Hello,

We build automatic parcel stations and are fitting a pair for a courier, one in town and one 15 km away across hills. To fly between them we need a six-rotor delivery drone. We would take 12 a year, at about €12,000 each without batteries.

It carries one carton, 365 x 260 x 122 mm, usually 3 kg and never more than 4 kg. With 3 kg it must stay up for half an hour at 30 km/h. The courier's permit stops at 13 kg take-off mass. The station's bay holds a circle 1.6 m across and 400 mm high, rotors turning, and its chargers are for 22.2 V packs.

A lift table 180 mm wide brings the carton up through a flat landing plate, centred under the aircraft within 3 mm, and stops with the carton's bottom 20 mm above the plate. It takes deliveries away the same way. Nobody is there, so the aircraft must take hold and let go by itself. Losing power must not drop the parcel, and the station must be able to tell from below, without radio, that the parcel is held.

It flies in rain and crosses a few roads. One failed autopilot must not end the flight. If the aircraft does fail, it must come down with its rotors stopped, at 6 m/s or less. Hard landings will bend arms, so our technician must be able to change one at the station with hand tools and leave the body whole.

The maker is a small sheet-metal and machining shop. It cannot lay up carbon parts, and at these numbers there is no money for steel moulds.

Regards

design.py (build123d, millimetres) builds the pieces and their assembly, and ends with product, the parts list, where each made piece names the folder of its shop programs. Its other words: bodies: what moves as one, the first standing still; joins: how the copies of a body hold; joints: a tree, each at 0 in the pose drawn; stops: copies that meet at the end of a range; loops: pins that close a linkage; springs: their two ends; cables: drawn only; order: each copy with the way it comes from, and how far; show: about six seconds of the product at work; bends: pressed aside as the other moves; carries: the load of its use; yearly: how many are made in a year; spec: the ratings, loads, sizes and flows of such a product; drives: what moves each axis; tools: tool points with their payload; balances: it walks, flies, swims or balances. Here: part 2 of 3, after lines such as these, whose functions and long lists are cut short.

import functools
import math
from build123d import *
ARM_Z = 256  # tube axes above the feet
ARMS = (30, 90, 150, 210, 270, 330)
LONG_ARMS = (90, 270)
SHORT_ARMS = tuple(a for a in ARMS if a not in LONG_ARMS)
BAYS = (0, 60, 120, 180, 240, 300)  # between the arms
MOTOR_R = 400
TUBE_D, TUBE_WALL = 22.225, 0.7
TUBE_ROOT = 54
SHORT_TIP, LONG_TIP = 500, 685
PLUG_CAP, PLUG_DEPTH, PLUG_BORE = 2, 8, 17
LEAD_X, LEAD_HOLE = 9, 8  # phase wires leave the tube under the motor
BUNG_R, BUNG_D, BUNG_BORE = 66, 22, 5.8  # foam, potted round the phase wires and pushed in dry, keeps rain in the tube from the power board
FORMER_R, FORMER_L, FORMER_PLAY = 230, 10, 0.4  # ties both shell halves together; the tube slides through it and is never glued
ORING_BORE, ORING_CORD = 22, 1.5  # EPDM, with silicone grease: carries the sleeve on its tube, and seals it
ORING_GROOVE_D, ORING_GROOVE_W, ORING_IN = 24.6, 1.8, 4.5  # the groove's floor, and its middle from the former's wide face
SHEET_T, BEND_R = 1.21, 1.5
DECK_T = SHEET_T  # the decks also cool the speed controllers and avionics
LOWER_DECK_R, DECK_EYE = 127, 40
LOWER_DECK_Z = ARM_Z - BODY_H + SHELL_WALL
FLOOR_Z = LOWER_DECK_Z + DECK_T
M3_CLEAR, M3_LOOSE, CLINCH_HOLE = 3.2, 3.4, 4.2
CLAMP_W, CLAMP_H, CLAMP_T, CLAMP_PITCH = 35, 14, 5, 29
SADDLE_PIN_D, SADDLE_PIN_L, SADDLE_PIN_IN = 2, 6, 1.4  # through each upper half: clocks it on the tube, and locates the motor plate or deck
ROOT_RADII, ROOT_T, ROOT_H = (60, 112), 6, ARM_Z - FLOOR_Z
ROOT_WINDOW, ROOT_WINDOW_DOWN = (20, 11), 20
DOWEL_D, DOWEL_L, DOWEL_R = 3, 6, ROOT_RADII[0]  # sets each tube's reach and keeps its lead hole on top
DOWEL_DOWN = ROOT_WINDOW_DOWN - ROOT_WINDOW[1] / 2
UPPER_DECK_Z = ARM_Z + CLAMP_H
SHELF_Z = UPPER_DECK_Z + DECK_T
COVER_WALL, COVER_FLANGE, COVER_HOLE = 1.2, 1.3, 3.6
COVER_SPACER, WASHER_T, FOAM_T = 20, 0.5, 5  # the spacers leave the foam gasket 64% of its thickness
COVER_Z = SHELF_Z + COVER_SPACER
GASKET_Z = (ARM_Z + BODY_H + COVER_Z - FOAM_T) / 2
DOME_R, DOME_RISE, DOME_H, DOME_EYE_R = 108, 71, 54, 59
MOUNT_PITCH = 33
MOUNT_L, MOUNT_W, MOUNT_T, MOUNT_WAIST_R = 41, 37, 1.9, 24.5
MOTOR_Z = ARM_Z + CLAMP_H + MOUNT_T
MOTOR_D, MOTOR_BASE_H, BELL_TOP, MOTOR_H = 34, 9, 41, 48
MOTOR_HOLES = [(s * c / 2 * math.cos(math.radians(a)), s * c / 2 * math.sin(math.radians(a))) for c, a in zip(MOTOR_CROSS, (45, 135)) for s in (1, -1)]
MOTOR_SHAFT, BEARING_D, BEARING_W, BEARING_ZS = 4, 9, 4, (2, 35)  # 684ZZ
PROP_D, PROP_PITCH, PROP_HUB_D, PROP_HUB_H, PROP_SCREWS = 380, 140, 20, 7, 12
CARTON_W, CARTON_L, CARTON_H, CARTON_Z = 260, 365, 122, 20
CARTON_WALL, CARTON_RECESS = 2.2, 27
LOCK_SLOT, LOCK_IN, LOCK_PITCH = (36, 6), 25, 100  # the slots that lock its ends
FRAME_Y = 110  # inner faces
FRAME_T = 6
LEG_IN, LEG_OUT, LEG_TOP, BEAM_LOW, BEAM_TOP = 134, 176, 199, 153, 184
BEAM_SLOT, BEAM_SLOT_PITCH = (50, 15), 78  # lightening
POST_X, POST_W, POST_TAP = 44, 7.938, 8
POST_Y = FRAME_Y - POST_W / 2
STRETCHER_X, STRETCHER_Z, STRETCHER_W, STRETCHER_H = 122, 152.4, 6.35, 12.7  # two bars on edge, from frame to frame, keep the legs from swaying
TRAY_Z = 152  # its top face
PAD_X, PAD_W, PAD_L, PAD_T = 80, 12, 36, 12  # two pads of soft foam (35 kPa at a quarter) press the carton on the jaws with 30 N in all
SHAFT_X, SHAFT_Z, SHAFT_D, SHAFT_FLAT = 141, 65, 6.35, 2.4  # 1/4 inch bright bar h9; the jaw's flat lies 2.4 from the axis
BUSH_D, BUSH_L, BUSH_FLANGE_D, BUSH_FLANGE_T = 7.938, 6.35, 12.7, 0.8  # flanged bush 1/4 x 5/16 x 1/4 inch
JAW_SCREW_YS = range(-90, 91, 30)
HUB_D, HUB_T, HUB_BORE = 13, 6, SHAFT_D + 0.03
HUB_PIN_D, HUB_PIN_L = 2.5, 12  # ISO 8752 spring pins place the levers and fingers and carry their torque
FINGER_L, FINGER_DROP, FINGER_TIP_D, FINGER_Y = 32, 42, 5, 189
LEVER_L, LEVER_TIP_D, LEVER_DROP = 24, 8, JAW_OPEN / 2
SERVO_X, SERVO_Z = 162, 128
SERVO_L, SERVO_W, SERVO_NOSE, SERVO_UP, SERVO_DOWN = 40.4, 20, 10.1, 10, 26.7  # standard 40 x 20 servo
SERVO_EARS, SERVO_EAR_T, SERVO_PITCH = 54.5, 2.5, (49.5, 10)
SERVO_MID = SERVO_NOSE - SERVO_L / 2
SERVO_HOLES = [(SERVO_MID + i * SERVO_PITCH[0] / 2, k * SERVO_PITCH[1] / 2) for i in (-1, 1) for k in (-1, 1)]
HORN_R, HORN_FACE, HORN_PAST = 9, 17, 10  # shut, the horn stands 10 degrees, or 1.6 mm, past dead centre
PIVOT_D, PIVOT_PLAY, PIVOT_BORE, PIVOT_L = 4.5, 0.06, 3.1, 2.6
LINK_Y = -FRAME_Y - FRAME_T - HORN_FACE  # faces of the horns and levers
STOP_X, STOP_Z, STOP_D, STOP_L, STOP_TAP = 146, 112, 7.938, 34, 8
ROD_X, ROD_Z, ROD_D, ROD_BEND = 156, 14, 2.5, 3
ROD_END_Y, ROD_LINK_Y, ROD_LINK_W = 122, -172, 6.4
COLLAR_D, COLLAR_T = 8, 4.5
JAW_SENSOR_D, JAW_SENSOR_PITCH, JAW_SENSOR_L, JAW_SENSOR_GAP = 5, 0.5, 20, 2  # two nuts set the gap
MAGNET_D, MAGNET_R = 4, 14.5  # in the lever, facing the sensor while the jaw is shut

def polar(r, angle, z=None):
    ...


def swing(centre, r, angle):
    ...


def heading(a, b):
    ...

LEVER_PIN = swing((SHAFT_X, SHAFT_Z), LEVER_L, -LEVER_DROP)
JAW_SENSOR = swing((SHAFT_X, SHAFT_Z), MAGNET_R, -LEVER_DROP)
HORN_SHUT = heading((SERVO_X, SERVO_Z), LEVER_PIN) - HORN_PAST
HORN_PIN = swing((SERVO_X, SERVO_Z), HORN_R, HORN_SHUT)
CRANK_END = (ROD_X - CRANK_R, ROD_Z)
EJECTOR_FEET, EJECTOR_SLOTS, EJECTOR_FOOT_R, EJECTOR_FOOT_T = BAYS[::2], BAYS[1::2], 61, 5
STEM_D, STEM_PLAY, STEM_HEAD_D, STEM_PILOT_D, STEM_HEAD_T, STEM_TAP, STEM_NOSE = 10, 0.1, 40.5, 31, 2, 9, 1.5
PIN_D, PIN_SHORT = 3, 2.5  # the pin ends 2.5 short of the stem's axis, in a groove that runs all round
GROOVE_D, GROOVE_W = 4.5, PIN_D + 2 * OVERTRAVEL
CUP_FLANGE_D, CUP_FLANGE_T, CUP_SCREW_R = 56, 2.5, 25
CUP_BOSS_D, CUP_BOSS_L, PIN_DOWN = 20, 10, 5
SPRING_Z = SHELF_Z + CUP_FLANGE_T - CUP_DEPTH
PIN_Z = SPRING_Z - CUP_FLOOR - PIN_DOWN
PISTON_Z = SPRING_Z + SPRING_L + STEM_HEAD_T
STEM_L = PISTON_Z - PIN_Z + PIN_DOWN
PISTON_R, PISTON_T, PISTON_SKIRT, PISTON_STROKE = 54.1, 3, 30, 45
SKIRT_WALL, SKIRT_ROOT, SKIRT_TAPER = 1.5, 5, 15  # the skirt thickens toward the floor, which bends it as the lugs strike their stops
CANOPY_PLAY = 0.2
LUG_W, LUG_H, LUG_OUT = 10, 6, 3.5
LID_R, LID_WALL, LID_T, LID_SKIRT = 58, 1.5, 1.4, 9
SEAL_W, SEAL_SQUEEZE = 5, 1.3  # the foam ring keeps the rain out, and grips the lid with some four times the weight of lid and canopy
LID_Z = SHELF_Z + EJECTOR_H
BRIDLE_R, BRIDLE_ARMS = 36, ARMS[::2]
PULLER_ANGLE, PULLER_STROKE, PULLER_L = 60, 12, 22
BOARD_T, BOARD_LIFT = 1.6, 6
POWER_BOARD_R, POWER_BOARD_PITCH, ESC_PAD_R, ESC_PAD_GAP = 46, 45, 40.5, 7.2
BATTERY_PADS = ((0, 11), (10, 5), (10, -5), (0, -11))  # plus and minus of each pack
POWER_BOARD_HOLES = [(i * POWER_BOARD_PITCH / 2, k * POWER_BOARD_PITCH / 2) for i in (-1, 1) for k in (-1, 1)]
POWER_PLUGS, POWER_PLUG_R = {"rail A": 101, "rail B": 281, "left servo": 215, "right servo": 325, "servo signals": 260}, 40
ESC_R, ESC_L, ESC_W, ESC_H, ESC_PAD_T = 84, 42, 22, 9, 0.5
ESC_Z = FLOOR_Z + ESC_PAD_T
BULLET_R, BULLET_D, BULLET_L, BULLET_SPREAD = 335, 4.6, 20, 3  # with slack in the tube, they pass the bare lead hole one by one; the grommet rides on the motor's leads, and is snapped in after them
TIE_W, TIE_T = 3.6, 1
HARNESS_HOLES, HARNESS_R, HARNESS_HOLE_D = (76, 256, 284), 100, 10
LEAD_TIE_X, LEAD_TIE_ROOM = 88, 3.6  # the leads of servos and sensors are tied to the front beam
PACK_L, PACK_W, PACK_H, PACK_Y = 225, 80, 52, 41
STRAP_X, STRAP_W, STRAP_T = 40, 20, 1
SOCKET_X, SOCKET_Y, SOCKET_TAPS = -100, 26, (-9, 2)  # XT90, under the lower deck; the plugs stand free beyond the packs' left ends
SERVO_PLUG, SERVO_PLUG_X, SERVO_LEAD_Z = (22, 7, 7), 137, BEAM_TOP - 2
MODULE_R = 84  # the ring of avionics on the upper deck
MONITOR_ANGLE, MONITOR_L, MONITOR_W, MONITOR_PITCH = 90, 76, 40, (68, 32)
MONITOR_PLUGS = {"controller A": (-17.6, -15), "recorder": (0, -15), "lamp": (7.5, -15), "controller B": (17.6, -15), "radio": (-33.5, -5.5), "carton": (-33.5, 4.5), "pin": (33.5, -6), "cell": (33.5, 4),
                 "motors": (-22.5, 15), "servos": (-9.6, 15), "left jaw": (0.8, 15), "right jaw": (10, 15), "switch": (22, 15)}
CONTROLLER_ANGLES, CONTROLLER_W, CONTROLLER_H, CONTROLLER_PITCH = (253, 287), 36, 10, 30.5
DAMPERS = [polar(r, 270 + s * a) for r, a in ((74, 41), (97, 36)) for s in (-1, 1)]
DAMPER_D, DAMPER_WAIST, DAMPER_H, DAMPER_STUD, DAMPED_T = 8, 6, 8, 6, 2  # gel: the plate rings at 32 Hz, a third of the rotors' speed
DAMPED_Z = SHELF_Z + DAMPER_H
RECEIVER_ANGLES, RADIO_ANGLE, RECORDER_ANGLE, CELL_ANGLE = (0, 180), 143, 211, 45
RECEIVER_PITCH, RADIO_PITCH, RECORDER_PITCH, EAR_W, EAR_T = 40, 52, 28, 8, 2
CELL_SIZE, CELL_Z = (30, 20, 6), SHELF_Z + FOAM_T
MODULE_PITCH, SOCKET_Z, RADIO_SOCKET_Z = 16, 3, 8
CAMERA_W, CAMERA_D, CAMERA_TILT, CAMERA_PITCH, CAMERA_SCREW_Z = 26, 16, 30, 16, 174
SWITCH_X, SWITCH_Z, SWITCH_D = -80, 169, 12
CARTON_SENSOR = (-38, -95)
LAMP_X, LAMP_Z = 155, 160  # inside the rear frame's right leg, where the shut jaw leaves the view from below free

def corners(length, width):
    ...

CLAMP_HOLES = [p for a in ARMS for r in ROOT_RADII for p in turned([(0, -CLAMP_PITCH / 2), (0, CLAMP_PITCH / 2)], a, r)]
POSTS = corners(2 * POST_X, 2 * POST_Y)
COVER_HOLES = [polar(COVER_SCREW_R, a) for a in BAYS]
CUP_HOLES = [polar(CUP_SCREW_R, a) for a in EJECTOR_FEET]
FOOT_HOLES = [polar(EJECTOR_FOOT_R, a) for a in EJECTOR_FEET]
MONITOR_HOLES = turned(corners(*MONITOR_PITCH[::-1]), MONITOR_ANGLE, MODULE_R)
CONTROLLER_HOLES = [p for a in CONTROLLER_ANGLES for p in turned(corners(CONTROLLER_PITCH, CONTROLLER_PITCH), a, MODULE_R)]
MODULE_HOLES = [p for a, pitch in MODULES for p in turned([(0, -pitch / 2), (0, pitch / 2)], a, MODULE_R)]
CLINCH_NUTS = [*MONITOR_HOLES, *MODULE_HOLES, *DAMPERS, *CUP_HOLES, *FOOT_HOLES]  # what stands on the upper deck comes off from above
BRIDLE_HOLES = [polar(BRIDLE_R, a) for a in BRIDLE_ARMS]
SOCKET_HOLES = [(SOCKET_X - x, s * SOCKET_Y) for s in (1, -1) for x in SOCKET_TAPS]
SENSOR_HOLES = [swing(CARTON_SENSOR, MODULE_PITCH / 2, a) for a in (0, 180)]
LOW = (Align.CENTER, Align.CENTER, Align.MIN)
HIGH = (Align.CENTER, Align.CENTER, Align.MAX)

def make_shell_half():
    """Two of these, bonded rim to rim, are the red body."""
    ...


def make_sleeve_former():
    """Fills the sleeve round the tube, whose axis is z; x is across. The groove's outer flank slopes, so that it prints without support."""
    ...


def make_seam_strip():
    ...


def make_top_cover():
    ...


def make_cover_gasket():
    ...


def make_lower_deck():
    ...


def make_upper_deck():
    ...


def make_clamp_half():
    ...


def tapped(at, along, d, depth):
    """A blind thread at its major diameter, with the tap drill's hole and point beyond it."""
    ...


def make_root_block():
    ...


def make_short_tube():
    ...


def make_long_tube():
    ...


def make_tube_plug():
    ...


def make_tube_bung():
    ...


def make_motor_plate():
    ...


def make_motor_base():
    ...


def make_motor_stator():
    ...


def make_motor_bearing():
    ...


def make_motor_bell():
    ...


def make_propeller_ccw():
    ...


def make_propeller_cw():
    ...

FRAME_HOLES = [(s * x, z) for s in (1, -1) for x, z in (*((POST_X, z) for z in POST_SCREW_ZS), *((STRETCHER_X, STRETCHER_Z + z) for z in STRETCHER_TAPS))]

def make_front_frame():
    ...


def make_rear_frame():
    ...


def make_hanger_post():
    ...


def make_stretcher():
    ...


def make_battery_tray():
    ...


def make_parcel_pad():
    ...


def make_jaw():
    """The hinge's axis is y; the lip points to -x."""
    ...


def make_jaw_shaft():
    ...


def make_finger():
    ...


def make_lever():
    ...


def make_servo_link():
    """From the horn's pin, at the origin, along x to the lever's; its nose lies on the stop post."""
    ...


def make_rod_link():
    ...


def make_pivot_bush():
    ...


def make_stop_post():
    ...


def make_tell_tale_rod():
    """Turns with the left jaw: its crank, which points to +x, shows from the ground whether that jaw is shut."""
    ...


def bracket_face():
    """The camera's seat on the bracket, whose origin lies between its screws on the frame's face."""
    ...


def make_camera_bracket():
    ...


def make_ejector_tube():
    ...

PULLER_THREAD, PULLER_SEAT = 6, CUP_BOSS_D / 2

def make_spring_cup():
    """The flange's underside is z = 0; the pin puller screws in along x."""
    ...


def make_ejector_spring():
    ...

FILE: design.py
def make_piston():
    with BuildPart() as piston:
        with BuildSketch():
            Circle(PISTON_R)
            with PolarLocations(36, 6, ARMS[0]):
                RectangleRounded(24, 22, 7, mode=Mode.SUBTRACT)  # between the spokes; the bridle goes through
            Circle(M3_LOOSE / 2, mode=Mode.SUBTRACT)
        extrude(amount=PISTON_T)
        with BuildSketch(Plane.XZ):
            inside = PISTON_R - SKIRT_WALL
            Polygon((PISTON_R - SKIRT_ROOT, PISTON_T), (PISTON_R, PISTON_T), (PISTON_R, PISTON_SKIRT), (inside, PISTON_SKIRT), (inside, PISTON_T + SKIRT_TAPER), align=None)
        revolve(axis=Axis.Z)
        chamfer(piston.faces().sort_by(Axis.Z)[-1].outer_wire().edges(), 0.5)  # lead-in for the tube
        with PolarLocations(PISTON_R + LUG_OUT / 2 - 0.5, 3, EJECTOR_SLOTS[0]):
            Box(LUG_OUT + 1, LUG_W, LUG_H, align=LOW)
    return piston.part


GROOVE_Z = PIN_DOWN - PIN_D / 2 - STEM_L  # the flank that bears on the pin


def make_piston_stem():
    """Hangs from z = 0; its head centres the spring and bears it, so that the printed piston waits unloaded."""
    with BuildPart() as stem:
        Cylinder(STEM_HEAD_D / 2, STEM_HEAD_T, align=HIGH)
        Cylinder(STEM_PILOT_D / 2, 2 * STEM_HEAD_T, align=HIGH)
        Cylinder((STEM_D - STEM_PLAY) / 2, STEM_L, align=HIGH)
        chamfer(stem.edges().sort_by(Axis.Z)[0], STEM_NOSE)
        add(tapped((0, 0, 0), (0, 0, -1), 3, STEM_TAP), mode=Mode.SUBTRACT)
        with BuildSketch(Plane.XY.offset(GROOVE_Z)):
            Circle(STEM_D)
            Circle(GROOVE_D / 2, mode=Mode.SUBTRACT)
        extrude(amount=GROOVE_W, mode=Mode.SUBTRACT)
    return stem.part


def make_parachute_lid():
    """A cap over the ejector's mouth."""
    with BuildPart() as lid:
        Cylinder(LID_R, LID_T, align=LOW)
        chamfer(lid.edges().sort_by(Axis.Z)[-1], 0.8)
        with BuildSketch():
            Circle(LID_R)
            Circle(LID_R - LID_WALL, mode=Mode.SUBTRACT)
        extrude(amount=-LID_SKIRT)
    return lid.part


def make_lid_seal():
    with BuildPart() as seal:
        with BuildSketch():
            Circle(LID_R - SEAL_SQUEEZE + SEAL_W)
            Circle(LID_R - SEAL_SQUEEZE, mode=Mode.SUBTRACT)
        extrude(amount=FOAM_T)
    return seal.part


def make_canopy_pack():
    foot, side = (PISTON_R - wall - CANOPY_PLAY for wall in (SKIRT_ROOT, SKIRT_WALL))
    height = LID_Z - PISTON_Z - PISTON_T
    with BuildPart() as pack:
        with BuildSketch(Plane.XZ) as section:
            Polygon((0, 0), (foot, 0), (side, SKIRT_TAPER), (side, height), (0, height), align=None)
            fillet(section.vertices().filter_by(lambda v: v.X > 1), 5)
        revolve(axis=Axis.Z)
        Cylinder(5, 4, align=LOW, mode=Mode.SUBTRACT)
    return pack.part


def make_pin_puller_body():
    """Along z from the boss's face."""
    with BuildPart() as body:
        Cylinder(PULLER_THREAD / 2, 4.5, align=HIGH)
        with BuildSketch():
            RegularPolygon(4, 6, major_radius=False)
        extrude(amount=4)
        Cylinder(3.9, PULLER_L, align=LOW)
        with Locations((0, 0, -5)):
            Cylinder(PIN_D / 2 + 0.03, 5 + 4 + PULLER_STROKE, align=LOW, mode=Mode.SUBTRACT)
    return body.part


def make_pin_puller_pin():
    with BuildPart() as pin:
        with Locations((0, 0, 4)):
            Cylinder(PIN_D / 2, 4 + PULLER_SEAT - PIN_SHORT, align=HIGH)
        chamfer(pin.edges().sort_by(Axis.Z)[0], 0.3)
    return pin.part


# ================================================================ Boards and avionics


def make_power_board():
    with BuildPart() as board:
        with BuildSketch():
            Circle(POWER_BOARD_R)
            with Locations(*POWER_BOARD_HOLES):
                Circle(M3_CLEAR / 2, mode=Mode.SUBTRACT)
            with Locations(*BATTERY_PADS):
                Circle(2.2, mode=Mode.SUBTRACT)  # plated, for 10 AWG
            with PolarLocations(ESC_PAD_R, 6, BAYS[0]), GridLocations(1, ESC_PAD_GAP, 1, 2):
                Circle(1.5, mode=Mode.SUBTRACT)  # plated, for 14 AWG
        extrude(amount=BOARD_T)
    return board.part


def make_monitor_board():
    with BuildPart() as board:
        with BuildSketch():
            RectangleRounded(MONITOR_L, MONITOR_W, 3)
            with Locations(*corners(*MONITOR_PITCH)):
                Circle(M3_CLEAR / 2, mode=Mode.SUBTRACT)
        extrude(amount=BOARD_T)
    return board.part


def make_damped_plate():
    with BuildPart() as plate:
        with BuildSketch() as outline:
            with BuildLine():
                CenterArc((0, 0), MODULE_R + 2, 270 - 47, 94)
            trace(line_width=41)  # clear of the ejector's foot
            fillet(outline.vertices(), 6)
            with Locations(*[Rot(0, 0, a) * Pos(MODULE_R, 0) for a in CONTROLLER_ANGLES]):
                RectangleRounded(22, 22, 5, mode=Mode.SUBTRACT)
            with Locations(*DAMPERS, *CONTROLLER_HOLES):
                Circle(M3_CLEAR / 2, mode=Mode.SUBTRACT)
        extrude(amount=DAMPED_T, dir=(0, 0, 1))
    return plate.part


MODULE_TAPS = [(-MODULE_PITCH / 2, 0), (MODULE_PITCH / 2, 0)]


def cased(length, width, height, taps, sockets=(), socket_z=SOCKET_Z):
    """A bought module: any M3 brass inserts 4.5 deep underneath, keyed sockets in its +x face."""
    with BuildPart() as case:
        with BuildSketch():
            RectangleRounded(length, width, 2)
        extrude(amount=height)
        chamfer(case.edges().group_by(Axis.Z)[-1], 0.8)
        for at in taps:
            with Locations(at):
                Cylinder(1.5, 4.5, align=LOW, mode=Mode.SUBTRACT)
        for y in sockets:
            with Locations((length / 2, y, socket_z)):
                Box(4, 3.8, 3.4, mode=Mode.SUBTRACT)
    return case.part


def ears(pitch):
    """The flange by which a bought module is screwed down."""
    with BuildPart() as flange:
        with BuildSketch():
            SlotCenterToCenter(pitch, EAR_W, rotation=90)
            with Locations((0, -pitch / 2), (0, pitch / 2)):
                Circle(M3_CLEAR / 2, mode=Mode.SUBTRACT)
        extrude(amount=EAR_T)
    return flange.part


CONTROLLER_SOCKETS = {name: 4.6 * (k - 2) for k, name in enumerate(("supply", "receiver", "monitor", "radio", "partner"))}
RADIO_SOCKETS = (-9, -3, 3, 9)
RADIO_SIZE, RECORDER_SIZE, SENSOR_SIZE, LAMP_SIZE = (30, 44, 12), (26, 20, 8), (24, 12, 6), (24, 12, 6)
RECEIVER_D, RECEIVER_MAST, RECEIVER_H = 32, 18, 9


def make_flight_controller():
    return cased(CONTROLLER_W, CONTROLLER_W, CONTROLLER_H, corners(CONTROLLER_PITCH, CONTROLLER_PITCH), CONTROLLER_SOCKETS.values())


def make_radio():
    with BuildPart() as radio:
        add([cased(*RADIO_SIZE, (), RADIO_SOCKETS, RADIO_SOCKET_Z), ears(RADIO_PITCH)])
        with Locations((-9, -14, RADIO_SIZE[2]), (-9, 14, RADIO_SIZE[2])):
            Cylinder(3.5, 32, align=LOW)  # stub aerials
        fillet(radio.edges().group_by(Axis.Z)[-1], 2)
    return radio.part


def make_flight_recorder():
    with BuildPart() as recorder:
        add([cased(*RECORDER_SIZE, (), (0,)), ears(RECORDER_PITCH)])
    return recorder.part


def make_carton_sensor():
    return cased(*SENSOR_SIZE, MODULE_TAPS)


def make_lock_lamp():
    """Its light leaves the -x end."""
    with BuildPart() as lamp:
        add(cased(*LAMP_SIZE, MODULE_TAPS))
        with Locations((-LAMP_SIZE[0] / 2, 0, LAMP_SIZE[2] / 2)):
            Cylinder(2, 3, rotation=(0, 90, 0))  # lens
    return lamp.part


def make_satellite_receiver():
    with BuildPart() as receiver:
        add(ears(RECEIVER_PITCH))
        Cylinder(3.5, RECEIVER_MAST, align=LOW)
        with Locations((0, 0, RECEIVER_MAST)):
            Cylinder(RECEIVER_D / 2, RECEIVER_H, align=LOW)
        fillet(receiver.edges().sort_by(Axis.Z)[-1], 4)
    return receiver.part


def make_camera():
    with BuildPart() as camera:
        add(cased(CAMERA_W, CAMERA_W, CAMERA_D, MODULE_TAPS, (0,), CAMERA_D / 2))
        with Locations((0, 0, CAMERA_D)):
            Cylinder(7, 10, align=LOW)
            with Locations((0, 0, 10)):
                Cone(4, 6, 1.5, align=HIGH, mode=Mode.SUBTRACT)
    return camera.part


def make_monitor_cell():
    with BuildPart() as cell:
        Box(*CELL_SIZE, align=LOW)
        fillet(cell.edges().filter_by(Axis.X), 1.5)
    return cell.part


def make_cell_pad():
    with BuildPart() as pad:
        with BuildSketch():
            RectangleRounded(CELL_SIZE[0] + 4, CELL_SIZE[1], 2)
        extrude(amount=FOAM_T)
    return pad.part


def make_speed_controller():
    with BuildPart() as esc:
        Box(ESC_L, ESC_W, ESC_H, align=LOW)
        chamfer(esc.edges().filter_by(Axis.Y), 1)
        with Locations((0, 0, ESC_H)), GridLocations(1, 3.6, 1, 5):
            Box(ESC_L, 1.8, 2.5, align=HIGH, mode=Mode.SUBTRACT)  # heat sink
    return esc.part


def make_thermal_pad():
    with BuildPart() as pad:
        Box(ESC_L - 2, ESC_W, ESC_PAD_T, align=LOW)
    return pad.part


def make_phase_bullet():
    """A 3.5 mm plug in its socket, sleeved; along x."""
    with BuildPart() as bullet:
        Cylinder(BULLET_D / 2, BULLET_L, rotation=(0, 90, 0), align=LOW)
        chamfer(bullet.edges().filter_by(GeomType.CIRCLE), 0.6)
    return bullet.part


def make_servo_plug():
    """Plug and socket, latched together along x."""
    length, width, height = SERVO_PLUG
    with BuildPart() as plug:
        Box(*SERVO_PLUG)
        chamfer(plug.edges().filter_by(Axis.X), 0.8)
        with Locations((0, width / 2, 0)):
            Box(length / 2, 2, height / 2)  # latch
    return plug.part


def band(width, height, wide, thick):
    """A strap or tie drawn tight round a rectangle in y and z that stands on z = 0."""
    with BuildPart() as loop:
        with BuildSketch(Plane.YZ):
            with Locations((0, height / 2)):
                RectangleRounded(width + 2 * thick, height + 2 * thick, thick)
                Rectangle(width, height, mode=Mode.SUBTRACT)
        extrude(amount=wide / 2, both=True)
    return loop.part


def cable_tie(width, height):
    with BuildPart() as tie:
        add(band(width, height, TIE_W, TIE_T))
        with Locations((0, width / 2 - 2, height)):
            Box(6, 6, 4.5, align=LOW)
    return tie.part


def make_controller_tie():
    return cable_tie(ESC_W, DECK_T + ESC_PAD_T + ESC_H)


def make_cell_tie():
    return cable_tie(CELL_SIZE[1], DECK_T + FOAM_T + CELL_SIZE[2])


BEAM_BAR = (BEAM_TOP - BEAM_LOW - BEAM_SLOT[1]) / 2  # what the slots leave along the top of the beam


def make_lead_tie():
    return cable_tie(FRAME_T + LEAD_TIE_ROOM, BEAM_BAR)


def make_battery_strap():
    return band(2 * PACK_Y + PACK_W, SHEET_T + PACK_H, STRAP_W, STRAP_T)


def make_battery():
    with BuildPart() as pack:
        Box(PACK_L, PACK_W, PACK_H, align=LOW)
        fillet(pack.edges(), 2)
    return pack.part


XT90_W, XT90_H, XT90_PITCH, XT90_FOOT = 21, 10.4, 11, 2
SOCKET_L, XT90_PLUG_L, XT90_IN = 27, 22, 7.5
XT90_MID = XT90_FOOT + XT90_H / 2


def make_battery_socket():
    """XT90, flat on a foot; its mouth faces +x."""
    with BuildPart() as socket:
        Box(SOCKET_L, XT90_W, XT90_FOOT + XT90_H, align=LOW)
        chamfer(socket.edges().filter_by(Axis.X).group_by(Axis.Z)[-1], 1)
        with Locations((SOCKET_L / 2, 0, XT90_MID)):
            Box(2 * XT90_IN + 1, XT90_W - 2.4, XT90_H - 2.4, mode=Mode.SUBTRACT)
        with Locations(*[(x, 0, 0) for x in SOCKET_TAPS]):
            Cylinder(1.5, 4.5, align=LOW, mode=Mode.SUBTRACT)
    return socket.part


def make_battery_plug():
    """XT90-S, anti-spark; drawn where it sits in the socket."""
    with BuildPart() as plug:
        with Locations(((SOCKET_L + XT90_PLUG_L) / 2, 0, XT90_MID)):
            Box(XT90_PLUG_L, XT90_W, XT90_H)
            chamfer(plug.edges().filter_by(Axis.X).group_by(Axis.Y)[-1], 2)
            with GridLocations(4, XT90_W, 4, 2):
                Box(1.5, 1.2, XT90_H, mode=Mode.SUBTRACT)  # grip
        with Locations((SOCKET_L / 2, 0, XT90_MID)):
            Box(2 * XT90_IN, XT90_W - 2.4, XT90_H - 2.4 + 0.04)  # tight in the socket
    return plug.part


def make_arming_switch():
    """The panel's outer face is z = 0."""
    with BuildPart() as switch:
        Cylinder(SWITCH_D / 2, 20, align=HIGH)
        Cylinder(7.5, 1.5, align=LOW)
        Cylinder(4.5, 4, align=LOW)
        fillet(switch.edges().sort_by(Axis.Z)[-1], 1)
    return switch.part


def thin_nut(d, across_flats, height):
    with BuildPart() as nut:
        with BuildSketch():
            RegularPolygon(across_flats / 2, 6, major_radius=False)
            Circle(d / 2, mode=Mode.SUBTRACT)
        extrude(amount=height)
    return nut.part


def make_switch_nut():
    return thin_nut(SWITCH_D, 14, 2.5)


def make_sensor_nut():
    """ISO 4035."""
    return thin_nut(JAW_SENSOR_D, 8, 2.5)


def make_jaw_sensor():
    with BuildPart() as sensor:
        Cylinder(JAW_SENSOR_D / 2, JAW_SENSOR_L, align=HIGH)
        chamfer(sensor.edges().filter_by(GeomType.CIRCLE), 0.3)
    return sensor.part


# ================================================================ Servo, bought: the ears' underside is z = 0, the output's axis is z


def make_servo_case():
    with BuildPart() as case:
        with BuildSketch(Plane.XY.offset(-SERVO_DOWN)):
            with Locations((SERVO_MID, 0)):
                RectangleRounded(SERVO_L, SERVO_W, 1.5)
        extrude(amount=SERVO_DOWN + SERVO_UP)
        chamfer(case.edges().group_by(Axis.Z)[-1], 0.6)
        with BuildSketch():
            with Locations((SERVO_MID, 0)):
                RectangleRounded(SERVO_EARS + 1, SERVO_W, 1.6)
            with Locations(*SERVO_HOLES):
                Circle(M3_CLEAR / 2, mode=Mode.SUBTRACT)  # in their eyelets
        extrude(amount=SERVO_EAR_T)
        with Locations((0, 0, SERVO_UP)):
            Cylinder(6.5, 1.6, align=LOW)
            with Locations((-8, 0, 0)):
                Cylinder(5, 1.6, align=LOW)
        with Locations((0, 0, SERVO_UP - 4)):
            Cylinder(3, 6, align=LOW, mode=Mode.SUBTRACT)
    return case.part


def make_servo_horn():
    """The 25-tooth output with its aluminium horn, whose arm lies along x."""
    with BuildPart() as horn:
        with Locations((0, 0, SERVO_UP - 3.95)):
            Cylinder(2.95, 8, align=LOW)
        with BuildSketch(Plane.XY.offset(HORN_FACE)):
            Circle(5)
            SlotCenterPoint((HORN_R / 2, 0), (0, 0), 7)
            with Locations((HORN_R, 0)):
                Circle(1.5, mode=Mode.SUBTRACT)
        extrude(amount=-4.5)
        with Locations((0, 0, HORN_FACE)):
            Cylinder(2.8, 0.6, align=HIGH, mode=Mode.SUBTRACT)  # its screw, sunk
    return horn.part


# ================================================================ Carton


def locking_slots():
    with BuildSketch(Plane.YZ) as slots:
        with Locations(*[(y, CARTON_H / 2 + z) for y, z in corners(CARTON_L - 2 * LOCK_IN, LOCK_PITCH)]):
            SlotOverall(*LOCK_SLOT)
    return slots.sketch


def make_carton():
    with BuildPart() as carton:
        with BuildSketch(Plane.XZ):
            with Locations((0, CARTON_H / 2)):
                RectangleRounded(CARTON_W, CARTON_H, 3)
                RectangleRounded(CARTON_W - 2 * CARTON_WALL, CARTON_H - 2 * CARTON_WALL, 0.8, mode=Mode.SUBTRACT)
        extrude(amount=CARTON_L / 2, both=True)
        extrude(locking_slots(), amount=CARTON_W, both=True, mode=Mode.SUBTRACT)
    return carton.part


def make_carton_end():
    """The white end, folded in; its rim is z = 0."""
    width, height = CARTON_W - 2 * CARTON_WALL, CARTON_H - 2 * CARTON_WALL
    with BuildPart() as end:
        with BuildSketch():
            RectangleRounded(width, height, 0.8)
        extrude(amount=-CARTON_RECESS - CARTON_WALL)
        Box(width - 2 * CARTON_WALL, height - 2 * CARTON_WALL, CARTON_RECESS, align=HIGH, mode=Mode.SUBTRACT)
        with BuildSketch(Plane.YZ):
            with Locations((-LOCK_PITCH / 2, -LOCK_IN), (LOCK_PITCH / 2, -LOCK_IN)):
                SlotOverall(*LOCK_SLOT, rotation=90)
            Rectangle(height, CARTON_RECESS, align=(Align.CENTER, Align.MAX), mode=Mode.INTERSECT)
        extrude(amount=width, both=True, mode=Mode.SUBTRACT)
    return end.part


# ================================================================ Standard parts


def screw(d, length, head_d, head_h, key, button=False):
    with BuildPart() as bolt:
        Cylinder(head_d / 2, head_h, align=LOW)
        chamfer(bolt.edges().sort_by(Axis.Z)[-1], head_h - 0.5 if button else 0.25)
        Cylinder(d / 2, length, align=HIGH)
        chamfer(bolt.edges().sort_by(Axis.Z)[0], 0.12 * d)
        with BuildSketch(Plane.XY.offset(head_h)):
            RegularPolygon(key / 2, 6, major_radius=False)
        extrude(amount=-0.55 * head_h, mode=Mode.SUBTRACT)
    return bolt.part


@functools.cache
def cap_screw(length):
    """ISO 4762 M3."""
    return screw(3, length, 5.5, 3, 2.5)


@functools.cache
def button_screw(length, d=3):
    """ISO 7380."""
    return screw(d, length, *{3: (5.7, 1.65, 2), 2.5: (4.7, 1.4, 1.5)}[d], button=True)


@functools.cache
def set_screw(length):
    """ISO 4026 M3."""
    with BuildPart() as grub:
        Cylinder(1.5, length, align=HIGH)
        chamfer(grub.edges().sort_by(Axis.Z)[0], 0.36)
        with BuildSketch():
            RegularPolygon(0.75, 6, major_radius=False)
        extrude(amount=-1.5, mode=Mode.SUBTRACT)
    return grub.part


@functools.cache
def make_lock_nut():
    """ISO 10511 M3."""
    with BuildPart() as nut:
        with BuildSketch():
            RegularPolygon(2.75, 6, major_radius=False)
        extrude(amount=2.4)
        Cylinder(2.6, 4, align=LOW)
        chamfer(nut.edges().sort_by(Axis.Z)[-1], 0.4)
        Cylinder(1.5, 4, align=LOW, mode=Mode.SUBTRACT)
    return nut.part


def make_clinch_nut():
    """Self-clinching, M3; its shank stands in the sheet."""
    with BuildPart() as nut:
        Cylinder(3.15, 1.5, align=LOW)
        Cylinder(CLINCH_HOLE / 2, 0.9, align=HIGH)
        Cylinder(1.5, 4, mode=Mode.SUBTRACT)
    return nut.part


def make_lever_magnet():
    with BuildPart() as magnet:
        Cylinder(MAGNET_D / 2, HUB_T, align=LOW)
        chamfer(magnet.edges().filter_by(GeomType.CIRCLE), 0.15)
    return magnet.part


def make_tube_pin():
    """ISO 2338."""
    with BuildPart() as pin:
        Cylinder(DOWEL_D / 2, DOWEL_L, align=LOW)
        chamfer(pin.edges().filter_by(GeomType.CIRCLE), 0.3)
    return pin.part


def make_sleeve_o_ring():
    with BuildPart() as seal:
        Torus((ORING_BORE + ORING_CORD) / 2, ORING_CORD / 2)
    return seal.part


def make_saddle_pin():
    """ISO 2338."""
    with BuildPart() as pin:
        Cylinder(SADDLE_PIN_D / 2, SADDLE_PIN_L, align=LOW)
        chamfer(pin.edges().filter_by(GeomType.CIRCLE), 0.2)
    return pin.part


def make_hub_pin():
    """ISO 8752, closed up as it sits in its hole."""
    with BuildPart() as pin:
        Cylinder(HUB_PIN_D / 2, HUB_PIN_L)
        chamfer(pin.edges().filter_by(GeomType.CIRCLE), 0.25)
        Cylinder(HUB_PIN_D / 2 - 0.5, HUB_PIN_L, mode=Mode.SUBTRACT)
    return pin.part


def ring(outside, bore, height):
    with BuildPart() as sleeve:
        Cylinder(outside / 2, height, align=LOW)
        Cylinder(bore / 2, height, align=LOW, mode=Mode.SUBTRACT)
    return sleeve.part


def make_board_spacer():
    return ring(6, M3_CLEAR, BOARD_LIFT)


def make_cover_spacer():
    return ring(6, 3, COVER_SPACER)


def make_cover_washer():
    return ring(7, M3_CLEAR, WASHER_T)


def make_damper():
    with BuildPart() as damper:
        with BuildSketch(Plane.XZ):
            with BuildLine():
                waist = ThreePointArc((DAMPER_D / 2, 1), (DAMPER_WAIST / 2, DAMPER_H / 2), (DAMPER_D / 2, DAMPER_H - 1))
                Polyline(waist @ 1, (DAMPER_D / 2, DAMPER_H), (0, DAMPER_H), (0, 0), (DAMPER_D / 2, 0), waist @ 0)
            make_face()
        revolve(axis=Axis.Z)
        Cylinder(1.5, DAMPER_STUD, align=HIGH)
        with Locations((0, 0, DAMPER_H)):
            Cylinder(1.5, 3.6, align=HIGH, mode=Mode.SUBTRACT)
    return damper.part


def make_shaft_bush():
    with BuildPart() as bush:
        Cylinder(BUSH_D / 2, BUSH_L - BUSH_FLANGE_T, align=HIGH)
        chamfer(bush.edges().sort_by(Axis.Z)[0], 0.4)
        Cylinder(BUSH_FLANGE_D / 2, BUSH_FLANGE_T, align=LOW)
        Cylinder(SHAFT_D / 2 + 0.03, 3 * BUSH_L, mode=Mode.SUBTRACT)
        chamfer(bush.edges().filter_by(GeomType.CIRCLE).group_by(SortBy.RADIUS)[0], 0.3)
    return bush.part


def make_rod_collar():
    with BuildPart() as collar:
        Cylinder(COLLAR_D / 2, COLLAR_T)
        Cylinder(ROD_D / 2 + 0.03, COLLAR_T, mode=Mode.SUBTRACT)
        Cylinder(1.5, COLLAR_D, rotation=(-90, 0, 0), align=LOW, mode=Mode.SUBTRACT)
    return collar.part


def deck_grommet(hole, bore, outside, groove=1.5, flange=2):
    """The deck's top face is z = 0."""
    with BuildPart() as grommet:
        with Locations((0, 0, 0), (0, 0, -groove - flange)):
            Cylinder(outside / 2, flange, align=LOW)
        fillet(grommet.edges().filter_by(GeomType.CIRCLE), 0.4 * flange)
        Cylinder(hole / 2, groove, align=HIGH)
        Cylinder(bore / 2, 6 * flange, mode=Mode.SUBTRACT)
        fillet(grommet.edges().filter_by(GeomType.CIRCLE).filter_by(lambda e: abs(e.radius - bore / 2) < 0.01), 0.2 * flange)
    return grommet.part


def make_deck_grommet():
    return deck_grommet(HARNESS_HOLE_D, 7, 13)


def make_battery_grommet():
    return deck_grommet(DECK_EYE, 34, 46)


def make_tube_grommet():
    """As it lies in the tube's wall, with its sleeve up through the motor plate; the tube's axis is x."""
    with BuildPart() as grommet:
        Cylinder(TUBE_D / 2 + 0.6, 2 * LEAD_HOLE, rotation=(0, 90, 0))
        Cylinder(TUBE_D / 2 - TUBE_WALL - 0.6, 2 * LEAD_HOLE, rotation=(0, 90, 0), mode=Mode.SUBTRACT)
        Cylinder(LEAD_HOLE / 2 + 0.8, TUBE_D, align=LOW, mode=Mode.INTERSECT)
        add(Pos(LEAD_X + TUBE_ROOT - MOTOR_R, 0, 0) * make_short_tube(), mode=Mode.SUBTRACT)
        with Locations((0, 0, TUBE_D / 2 - 0.3)):
            Cylinder(LEAD_HOLE / 2 - 0.1, CLAMP_H + MOUNT_T - TUBE_D / 2 + 0.2, align=LOW)
        Cylinder(LEAD_HOLE / 2 - 0.7, TUBE_D, align=LOW, mode=Mode.SUBTRACT)
    return grommet.part

# ================================================================ Where the copies stand

SIDES = (1, -1)  # right, left
OVER = Rot(180, 0, 0)
ACROSS = Location(Plane.YZ)  # a clamp's outline, square to its arm
FRONT_Y = -FRAME_Y - FRAME_T
BOARD_Z, MONITOR_Z = FLOOR_Z + BOARD_LIFT, SHELF_Z + BOARD_LIFT
PROP_Z = MOTOR_Z + MOTOR_H
JAW_SENSOR_Y = LINK_Y + HUB_T + JAW_SENSOR_GAP
LINK_MID, ROD_LINK_MID = LINK_Y - PIVOT_L / 2, ROD_LINK_Y - PIVOT_L / 2


def copies(piece, places):
    return [place * piece for place in places]


def on_deck(angle, r, z):
    return Rot(0, 0, angle) * Pos(r, 0, z)


def heads_up(points, z):
    return [Pos(x, y, z) for x, y in points]


def heads_down(points, z):
    return [Pos(x, y, z) * OVER for x, y in points]


def facing(way, x, y, z):
    """With its z along +y or -y."""
    return Pos(x, y, z) * Rot(-90 * way, 0, 0)


def beside(side, point, y, angle=0):
    """A flat piece of the linkage, upright at a point (x, z) of the right side, or at its mirror."""
    return Pos(side * point[0], y, point[1]) * Rot(0, 0, 90 - 90 * side) * Rot(90, 0, 0) * Rot(0, 0, angle)


MOTORS = [on_deck(a, MOTOR_R, MOTOR_Z) for a in ARMS]
PROPS = [motor * Pos(0, 0, MOTOR_H) * Rot(0, 0, 90) for motor in MOTORS]
ROOTS = [on_deck(a, r, ARM_Z) * ACROSS for a in ARMS for r in ROOT_RADII]
MOUNTS = [on_deck(a, MOTOR_R + s * MOUNT_PITCH / 2, ARM_Z) * ACROSS for a in ARMS for s in (-1, 1)]
TIPS = [on_deck(a, (LONG_TIP if a in LONG_ARMS else SHORT_TIP) - PLUG_CAP, ARM_Z) * Rot(0, -90, 0) for a in ARMS]
SHAFTS = [Pos(s * SHAFT_X, 0, SHAFT_Z) * Rot(0, 0, 90 - 90 * s) for s in SIDES]
FINGERS = [beside(s, (SHAFT_X, SHAFT_Z), e * FINGER_Y) for s in SIDES for e in (-1, 1)]
LEVERS = [beside(s, (SHAFT_X, SHAFT_Z), y + HUB_T / 2) for s, y in ((1, LINK_Y), (-1, LINK_Y), (-1, ROD_LINK_Y))]
SERVOS = [Location(Plane((s * SERVO_X, FRONT_Y, SERVO_Z), x_dir=(0, 0, 1), z_dir=(0, -1, 0))) for s in SIDES]
PIVOTS = [facing(-1, s * x, y, z) for s, (x, z), y in ((1, HORN_PIN, LINK_Y), (-1, HORN_PIN, LINK_Y), (1, LEVER_PIN, LINK_Y), (-1, LEVER_PIN, LINK_Y), (-1, LEVER_PIN, ROD_LINK_Y))]
COLLARS = [beside(1, (-ROD_X, ROD_Z), e * (FRAME_Y + FRAME_T + COLLAR_T / 2 + 0.2)) for e in (-1, 1)]
PULLER = on_deck(PULLER_ANGLE, PULLER_SEAT, PIN_Z) * Rot(0, 90, 0)
BRACKET = Pos(0, -FRONT_Y, CAMERA_SCREW_Z)
CAMERA = BRACKET * Location(bracket_face())
SOCKETS = [Pos(SOCKET_X, s * SOCKET_Y, LOWER_DECK_Z) * Rot(0, 180, 0) for s in SIDES]
SADDLES, PHASES = ROOTS + MOUNTS, (90, 210, 330)
SERVO_PLUG_Y = SERVO_PLUG[1] / 2 - FRAME_Y

if __name__ == "__main__":
    assembly = Compound(children=[
        Pos(0, 0, LOWER_DECK_Z) * make_lower_deck(),  # Lower deck-1
        Pos(0, 0, UPPER_DECK_Z) * make_upper_deck(),  # Upper deck-1
        *copies(make_shell_half(), [Pos(0, 0, ARM_Z) * OVER, Pos(0, 0, ARM_Z)]),  # Shell half
        Pos(0, 0, COVER_Z) * make_top_cover(),  # Top cover-1
        *copies(make_sleeve_former(), [on_deck(a, FORMER_R, ARM_Z) * ACROSS for a in ARMS]),  # Sleeve former
        *copies(make_sleeve_o_ring(), [on_deck(a, FORMER_R + ORING_IN, ARM_Z) * ACROSS for a in ARMS]),  # Sleeve O-ring
        *copies(make_seam_strip(), [on_deck(a, 0, ARM_Z) for a in BAYS]),  # Seam strip
        *copies(make_cover_gasket(), [on_deck(a, 0, GASKET_Z) for a in BAYS]),  # Cover gasket
        Pos(0, 0, COVER_Z + DOME_H - COVER_WALL - FOAM_T) * make_lid_seal(),  # Lid seal-1
        *copies(make_clinch_nut(), heads_down(CLINCH_NUTS, UPPER_DECK_Z)),  # Clinch nut
        *copies(make_cover_spacer(), heads_up(COVER_HOLES, SHELF_Z)),  # Cover spacer
        *copies(button_screw(6), heads_down(COVER_HOLES, UPPER_DECK_Z)),  # Spacer screw
        *copies(make_cover_washer(), heads_up(COVER_HOLES, COVER_Z + COVER_FLANGE)),  # Cover washer
        *copies(button_screw(8), heads_up(COVER_HOLES, COVER_Z + COVER_FLANGE + WASHER_T)),  # Cover screw
        *copies(make_root_block(), [root * OVER for root in ROOTS]),  # Root block
        *copies(make_tube_pin(), [on_deck(a, DOWEL_R, ARM_Z - DOWEL_DOWN) for a in ARMS]),  # Tube pin
        *copies(make_clamp_half(), SADDLES + [mount * OVER for mount in MOUNTS]),  # Clamp half
        *copies(make_saddle_pin(), [saddle * facing(1, 0, TUBE_D / 2 - SADDLE_PIN_IN, 0) for saddle in SADDLES]),  # Saddle pin
        *copies(button_screw(6), heads_down(CLAMP_HOLES, LOWER_DECK_Z)),  # Block screw
        *copies(cap_screw(20), heads_up(CLAMP_HOLES, SHELF_Z)),  # Root clamp screw
        *copies(make_short_tube(), [on_deck(a, TUBE_ROOT, ARM_Z) for a in SHORT_ARMS]),  # Short tube
        *copies(make_long_tube(), [on_deck(a, TUBE_ROOT, ARM_Z) for a in LONG_ARMS]),  # Long tube
        *copies(make_tube_plug(), TIPS),  # Tube plug
        *copies(make_tube_bung(), [on_deck(a, BUNG_R, ARM_Z) * ACROSS for a in ARMS]),  # Tube bung
        *copies(make_phase_bullet(), [on_deck(a, BULLET_R, ARM_Z) * Pos(0, *polar(BULLET_SPREAD, phase)) for a in ARMS for phase in PHASES]),  # Phase bullet
        *copies(make_tube_grommet(), [on_deck(a, MOTOR_R - LEAD_X, ARM_Z) for a in ARMS]),  # Tube grommet
        *copies(make_motor_plate(), [motor * Pos(0, 0, -MOUNT_T) for motor in MOTORS]),  # Motor plate
        *copies(cap_screw(35), [motor * at for motor in MOTORS for at in heads_up(corners(MOUNT_PITCH, CLAMP_PITCH), 0)]),  # Motor clamp screw
        *copies(make_lock_nut(), [motor * at for motor in MOTORS for at in heads_down(corners(MOUNT_PITCH, CLAMP_PITCH), -MOUNT_T - 2 * CLAMP_H)]),  # Motor clamp nut
        *copies(button_screw(6), [motor * at for motor in MOTORS for at in heads_down(MOTOR_HOLES, -MOUNT_T)]),  # Motor screw
        *copies(make_motor_base(), MOTORS),  # Motor base
        *copies(make_motor_stator(), MOTORS),  # Motor stator
        *copies(make_motor_bearing(), [motor * Pos(0, 0, z) for motor in MOTORS for z in BEARING_ZS]),  # Motor bearing
        *copies(make_motor_bell(), [motor * Rot(0, 0, 90) for motor in MOTORS]),  # Motor bell
        *copies(make_propeller_cw(), PROPS[::2]),  # Propeller CW
        *copies(make_propeller_ccw(), PROPS[1::2]),  # Propeller CCW
        *copies(button_screw(12), [prop * Pos(s * PROP_SCREWS / 2, 0, PROP_HUB_H) for prop in PROPS for s in SIDES]),  # Propeller screw
        *copies(make_hanger_post(), heads_up(POSTS, TRAY_Z)),  # Hanger post
        *copies(cap_screw(8), heads_up(POSTS, FLOOR_Z)),  # Hanger screw
        Pos(0, 0, TRAY_Z) * make_battery_tray(),  # Battery tray-1
        *copies(button_screw(8), heads_down(POSTS, TRAY_Z - SHEET_T)),  # Tray screw
        *copies(make_parcel_pad(), [Pos(s * PAD_X, 0, TRAY_Z - SHEET_T - PAD_T) for s in SIDES]),  # Parcel pad
        facing(-1, 0, -FRAME_Y, 0) * make_front_frame(),  # Front frame-1
        facing(-1, 0, -FRONT_Y, 0) * make_rear_frame(),  # Rear frame-1
        *copies(make_stretcher(), [Pos(s * STRETCHER_X, 0, STRETCHER_Z) for s in SIDES]),  # Stretcher
        *copies(button_screw(12), [facing(e, x, -e * FRONT_Y, z) for e in (-1, 1) for x, z in FRAME_HOLES]),  # Frame screw
        *copies(make_lead_tie(), [Pos(s * LEAD_TIE_X, FRONT_Y + (FRAME_T + LEAD_TIE_ROOM) / 2, BEAM_TOP - BEAM_BAR) for s in SIDES]),  # Lead tie
        *copies(make_shaft_bush(), [facing(-e, s * SHAFT_X, e * FRAME_Y, SHAFT_Z) for e in (-1, 1) for s in SIDES]),  # Shaft bush
        *copies(make_jaw_shaft(), SHAFTS),  # Jaw shaft
        *copies(make_jaw(), SHAFTS),  # Jaw
        *copies(button_screw(6, 2.5), [shaft * Pos(-SHAFT_FLAT - SHEET_T, y, 0) * Rot(0, -90, 0) for shaft in SHAFTS for y in JAW_SCREW_YS]),  # Jaw screw
        *copies(make_finger(), [hub * Rot(0, 0, FINGER_DROP) for hub in FINGERS]),  # Finger
        *copies(make_lever(), [hub * Rot(0, 0, -LEVER_DROP) for hub in LEVERS]),  # Lever
        *copies(make_lever_magnet(), [facing(1, s * JAW_SENSOR[0], LINK_Y, JAW_SENSOR[1]) for s in SIDES]),  # Lever magnet
        *copies(make_hub_pin(), [hub * Rot(-90, 0, 0) for hub in FINGERS + LEVERS]),  # Hub pin
        *copies(make_servo_case(), SERVOS),  # Servo case
        *copies(make_servo_horn(), [servo * Rot(0, 0, s * (HORN_SHUT - 90)) for servo, s in zip(SERVOS, SIDES)]),  # Servo horn
        *copies(button_screw(14), [servo * at for servo in SERVOS for at in heads_up(SERVO_HOLES, SERVO_EAR_T)]),  # Servo screw
        *copies(make_lock_nut(), [servo * at * Rot(0, 0, 30) for servo in SERVOS for at in heads_down(SERVO_HOLES, -FRAME_T)]),  # Servo nut
        *copies(make_servo_plug(), [Pos(s * SERVO_PLUG_X, SERVO_PLUG_Y, SERVO_LEAD_Z) for s in SIDES]),  # Servo plug
        *copies(make_servo_link(), [beside(s, HORN_PIN, LINK_MID, heading(HORN_PIN, LEVER_PIN)) for s in SIDES]),  # Servo link
        *copies(make_pivot_bush(), PIVOTS),  # Pivot bush
        *copies(button_screw(6), [pivot * Pos(0, 0, PIVOT_L) for pivot in PIVOTS]),  # Pivot screw
        *copies(make_stop_post(), [facing(-1, s * STOP_X, FRONT_Y, STOP_Z) for s in SIDES]),  # Stop post
        *copies(button_screw(12), [facing(1, s * STOP_X, -FRAME_Y, STOP_Z) for s in SIDES]),  # Stop screw
        *copies(make_jaw_sensor(), [facing(-1, s * JAW_SENSOR[0], JAW_SENSOR_Y, JAW_SENSOR[1]) for s in SIDES]),  # Jaw sensor
        *copies(make_sensor_nut(), [facing(e, s * JAW_SENSOR[0], y, JAW_SENSOR[1]) for e, y in ((-1, FRONT_Y), (1, -FRAME_Y)) for s in SIDES]),  # Sensor nut
        Pos(-ROD_X, 0, ROD_Z) * make_tell_tale_rod(),  # Tell-tale rod-1
        beside(-1, LEVER_PIN, ROD_LINK_MID, heading(LEVER_PIN, CRANK_END)) * make_rod_link(),  # Rod link-1
        *copies(make_rod_collar(), COLLARS),  # Rod collar
        *copies(set_screw(3), [collar * Pos(0, ROD_D / 2 + 3, 0) * Rot(-90, 0, 0) for collar in COLLARS]),  # Collar screw
        Pos(0, 0, CARTON_Z) * make_carton(),  # Carton-1
        *copies(make_carton_end(), [facing(e, 0, e * CARTON_L / 2, CARTON_Z + CARTON_H / 2) for e in (-1, 1)]),  # Carton end
        Pos(0, 0, SHELF_Z) * make_ejector_tube(),  # Ejector tube-1
        on_deck(PULLER_ANGLE, 0, SHELF_Z) * make_spring_cup(),  # Spring cup-1
        *copies(button_screw(6), heads_up(CUP_HOLES, SHELF_Z + CUP_FLANGE_T)),  # Cup screw
        *copies(button_screw(8), heads_up(FOOT_HOLES, SHELF_Z + EJECTOR_FOOT_T)),  # Ejector screw
        Pos(0, 0, SPRING_Z) * make_ejector_spring(),  # Ejector spring-1
        Pos(0, 0, PISTON_Z) * make_piston(),  # Piston-1
        Pos(0, 0, PISTON_Z) * make_piston_stem(),  # Piston stem-1
        Pos(0, 0, PISTON_Z + PISTON_T) * cap_screw(10),  # Stem screw-1
        Pos(0, 0, PISTON_Z + PISTON_T) * make_canopy_pack(),  # Canopy pack-1
        Pos(0, 0, LID_Z) * make_parachute_lid(),  # Parachute lid-1
        PULLER * make_pin_puller_body(),  # Pin puller body-1
        PULLER * make_pin_puller_pin(),  # Pin puller pin-1
        Pos(0, 0, BOARD_Z) * make_power_board(),  # Power board-1
        Pos(0, MODULE_R, MONITOR_Z) * make_monitor_board(),  # Monitor board-1
        *copies(make_board_spacer(), heads_up(POWER_BOARD_HOLES, FLOOR_Z) + heads_up(MONITOR_HOLES, SHELF_Z)),  # Board spacer
        *copies(button_screw(14), heads_up(POWER_BOARD_HOLES, BOARD_Z + BOARD_T)),  # Board screw
        *copies(make_lock_nut(), heads_down(POWER_BOARD_HOLES, LOWER_DECK_Z)),  # Board nut
        *copies(button_screw(12), heads_up(MONITOR_HOLES, MONITOR_Z + BOARD_T)),  # Monitor screw
        *copies(make_thermal_pad(), [on_deck(a, ESC_R, FLOOR_Z) for a in BAYS]),  # Thermal pad
        *copies(make_speed_controller(), [on_deck(a, ESC_R, ESC_Z) for a in BAYS]),  # Speed controller
        *copies(make_controller_tie(), [on_deck(a, ESC_R, LOWER_DECK_Z) for a in BAYS]),  # Controller tie
        *copies(make_deck_grommet(), [on_deck(a, HARNESS_R, FLOOR_Z) for a in HARNESS_HOLES] + heads_up(BRIDLE_HOLES, SHELF_Z)),  # Deck grommet
        Pos(0, 0, FLOOR_Z) * make_battery_grommet(),  # Battery grommet-1
        *copies(make_damper(), heads_up(DAMPERS, SHELF_Z)),  # Damper
        Pos(0, 0, DAMPED_Z) * make_damped_plate(),  # Damped plate-1
        *copies(button_screw(5), heads_up(DAMPERS, DAMPED_Z + DAMPED_T)),  # Damper screw
        *copies(make_flight_controller(), [on_deck(a, MODULE_R, DAMPED_Z + DAMPED_T) for a in CONTROLLER_ANGLES]),  # Flight controller
        *copies(button_screw(6), heads_down(CONTROLLER_HOLES, DAMPED_Z)),  # Controller screw
        *copies(make_satellite_receiver(), [on_deck(a, MODULE_R, SHELF_Z) for a in RECEIVER_ANGLES]),  # Satellite receiver
        on_deck(RADIO_ANGLE, MODULE_R, SHELF_Z) * make_radio(),  # Radio-1
        on_deck(RECORDER_ANGLE, MODULE_R, SHELF_Z) * make_flight_recorder(),  # Flight recorder-1
        *copies(button_screw(6), heads_up(MODULE_HOLES, SHELF_Z + EAR_T)),  # Module screw
        on_deck(CELL_ANGLE, MODULE_R, SHELF_Z) * make_cell_pad(),  # Cell pad-1
        on_deck(CELL_ANGLE, MODULE_R, CELL_Z) * make_monitor_cell(),  # Monitor cell-1
        on_deck(CELL_ANGLE, MODULE_R, UPPER_DECK_Z) * make_cell_tie(),  # Cell tie-1
        BRACKET * make_camera_bracket(),  # Camera bracket-1
        *copies(button_screw(12), [facing(1, x, SHEET_T - FRONT_Y, CAMERA_SCREW_Z) for x, _ in MODULE_TAPS]),  # Bracket screw
        *copies(make_lock_nut(), [facing(-1, x, FRAME_Y, CAMERA_SCREW_Z) for x, _ in MODULE_TAPS]),  # Bracket nut
        CAMERA * make_camera(),  # Camera-1
        *copies(button_screw(5), [CAMERA * at for at in heads_down(MODULE_TAPS, -SHEET_T)]),  # Camera screw
        facing(1, SWITCH_X, -FRONT_Y, SWITCH_Z) * make_arming_switch(),  # Arming switch-1
        facing(-1, SWITCH_X, FRAME_Y, SWITCH_Z) * make_switch_nut(),  # Switch nut-1
        facing(-1, LAMP_X, FRAME_Y, LAMP_Z) * Rot(0, 0, 90) * make_lock_lamp(),  # Lock lamp-1
        *copies(button_screw(10), [facing(1, LAMP_X, -FRONT_Y, LAMP_Z + x) for x, _ in MODULE_TAPS]),  # Lamp screw
        Pos(*CARTON_SENSOR, TRAY_Z - SHEET_T) * OVER * make_carton_sensor(),  # Carton sensor-1
        *copies(button_screw(5), heads_up(SENSOR_HOLES, TRAY_Z)),  # Sensor screw
        *copies(make_battery(), [Pos(0, s * PACK_Y, TRAY_Z) for s in SIDES]),  # Battery
        *copies(make_battery_strap(), [Pos(s * STRAP_X, 0, TRAY_Z - SHEET_T) for s in SIDES]),  # Battery strap
        *copies(make_battery_socket(), SOCKETS),  # Battery socket
        *copies(button_screw(5), heads_up(SOCKET_HOLES, FLOOR_Z)),  # Socket screw
        *copies(make_battery_plug(), SOCKETS),  # Battery plug
    ])


# ================================================================ Wiring

CORE_D, SIGNAL_D, SERVO_LEAD_D, PHASE_D, FEED_D, BATTERY_D, BRIDLE_D = 1.1, 2, 2.8, 2.6, 3.4, 5.3, 2.5
UNDER_Z, BETWEEN_Z = LOWER_DECK_Z - 11.7, FLOOR_Z + 18  # heights at which leads run


def cable(points, d, finish="black rubber", bend=None, offset=(0, 0), first="frame"):
    """A cable along straight legs with round corners; offset moves it sideways and up, as one wire of a bundle."""
    points = [Vector(p) for p in points]
    legs = [(b - a).normalized() for a, b in zip(points, points[1:])]
    side = Vector(0, 0, 1).cross(legs[0]) if abs(legs[0].Z) < 0.99 else Vector(1, 0, 0)
    shift = side.normalized() * offset[0] + legs[0].cross(side).normalized() * offset[1]
    stations = [(points[0] + shift, legs[0])]
    for corner, before, after in zip(points[1:], legs, legs[1:]):
        if (turn := before.get_angle(after)) > 1:
            reach = (bend or 3.5 * d) * math.tan(math.radians(turn / 2))
            stations.append((corner - before * reach + shift, before))
            shift = shift.rotate(Axis((0, 0, 0), before.cross(after)), turn)
            stations.append((corner + after * reach + shift, after))
    stations.append((points[-1] + shift, legs[-1]))
    kept = [stations[0], *(b for a, b in zip(stations, stations[1:]) if (b[0] - a[0]).length > 0.6)]
    return {"d": d, "finish": finish, "through": [["frame" if k else first, [round(v, 2) for v in p], [round(v, 3) for v in way]] for k, (p, way) in enumerate(kept)]}


def spliced(first, second):
    """One cable that runs on from the end of the first way to the start of the second."""
    return {**first, "through": first["through"] + second["through"]}


def bay(angle, r, across, z):
    return (*swing(polar(r, angle), across, angle + 90), z)


def ribbon(points, *finishes):
    """Single cores side by side."""
    return [cable(points, CORE_D, finish, 4 * CORE_D, (CORE_D * (k - (len(finishes) - 1) / 2), 0)) for k, finish in enumerate(finishes)]


def loom(start, end, lane):
    """A sheathed cable of several cores."""
    return cable(round_the_ring(start, end, lane), SIGNAL_D)


def round_the_ring(start, end, lane):
    """Two runs that head outward, joined by way of the ring-shaped space between the upper deck and the shell."""
    r, z = 128 + 2.2 * (lane % 6), SHELF_Z + 4 + 2.2 * (lane // 6)
    first, last = heading((0, 0), start[-1]), heading((0, 0), end[-1])
    turn = (last - first + 180) % 360 - 180
    steps = max(1, round(abs(turn) / 20))
    rise = lambda run, angle: [*run[:-1], polar(r, angle, run[-1][2])] if run[-1][2] < ARM_Z else run
    return [*rise(start, first), *(polar(r, first + turn * k / steps, z) for k in range(steps + 1)), *rise(end, last)[::-1]]


def module_port(angle, depth, across, z):
    return [bay(angle, MODULE_R + depth / 2 - 2, across, z), bay(angle, MODULE_R + 26, across, z)]


def controller_port(k, socket):
    return module_port(CONTROLLER_ANGLES[k], CONTROLLER_W, CONTROLLER_SOCKETS[socket], DAMPED_Z + DAMPED_T + SOCKET_Z)


def radio_port(socket):
    return module_port(RADIO_ANGLE, RADIO_SIZE[0], RADIO_SOCKETS[socket], SHELF_Z + RADIO_SOCKET_Z)


def monitor_port(name, pin=0):
    x, y = MONITOR_PLUGS[name][0] + pin, MODULE_R + MONITOR_PLUGS[name][1]
    return [(x, y, MONITOR_Z + BOARD_T), (x, y, MONITOR_Z + BOARD_T + 7.5), (x, MODULE_R + 29, MONITOR_Z + BOARD_T + 7.5)]


def power_port(name, angle, across):
    """From a plug of the power board into the bay at that angle."""
    plug = polar(POWER_PLUG_R, POWER_PLUGS[name])
    return [(*plug, BOARD_Z + BOARD_T), (*plug, BETWEEN_Z), bay(angle, 52, across, BETWEEN_Z), bay(angle, 70, across, BETWEEN_Z)]


def harness_hole(k, wire):
    return swing(polar(HARNESS_R, HARNESS_HOLES[k]), 1.6, 120 * wire)


def from_below(run, k, wire):
    """A run in the carrier, then up through a grommet of the lower deck and outward."""
    hole = harness_hole(k, wire)
    return [*run, (*hole, run[-1][2]), (*hole, FLOOR_Z + 10), (*swing(hole, 15, HARNESS_HOLES[k]), FLOOR_Z + 10)]


def along_the_beam(side, z):
    """Outward past the hanger post, then through the tie on the front beam."""
    return [(side * (POST_X + 12), 2.5 - POST_Y + POST_W / 2, z), *((side * (LEAD_TIE_X + x), LEAD_TIE_ROOM / 2 - FRAME_Y, z) for x in (-16, 28))]


def bridle(arm):
    """An aramid leg from the canopy, down through the upper deck, and spliced round one side of the inner root block."""
    z, r = ARM_Z - ROOT_WINDOW_DOWN + 3, ROOT_RADII[0]
    loop = [bay(arm, r + u, v, z) for u, v in ((12, 6), (12, 24), (-14, 24), (-14, 2))]
    return cable([polar(BRIDLE_R, arm, PISTON_Z + PISTON_T), polar(BRIDLE_R, arm, z), *loop], BRIDLE_D, "yellow plastic", first="piston")


def battery_leads():
    """From each pack's left end up to its plug, and from the socket along the deck to the power board."""
    cables, z, bend = [], LOWER_DECK_Z - XT90_MID, 3 * BATTERY_D
    back, tail = SOCKET_X + SOCKET_L / 2, SOCKET_X - SOCKET_L / 2 - XT90_PLUG_L
    for s, pads in zip(SIDES, (BATTERY_PADS[:2], BATTERY_PADS[2:])):
        for pad, pole, finish in zip(pads, SIDES, ("red plastic", "black rubber")):
            y, turn, low = s * SOCKET_Y + pole * XT90_PITCH / 2, tail - bend - 2, z - 2 * bend - 2
            cables.append(cable([(-PACK_L / 2, y, low), (turn, y, low), (turn, y, z), (tail, y, z)], BATTERY_D, finish, bend))
            cables.append(cable([(back, y, z), (back + 10, y, z), (back + 50, pad[1], z), (*pad, z), (*pad, BOARD_Z + BOARD_T)], BATTERY_D, finish, bend))
    return cables
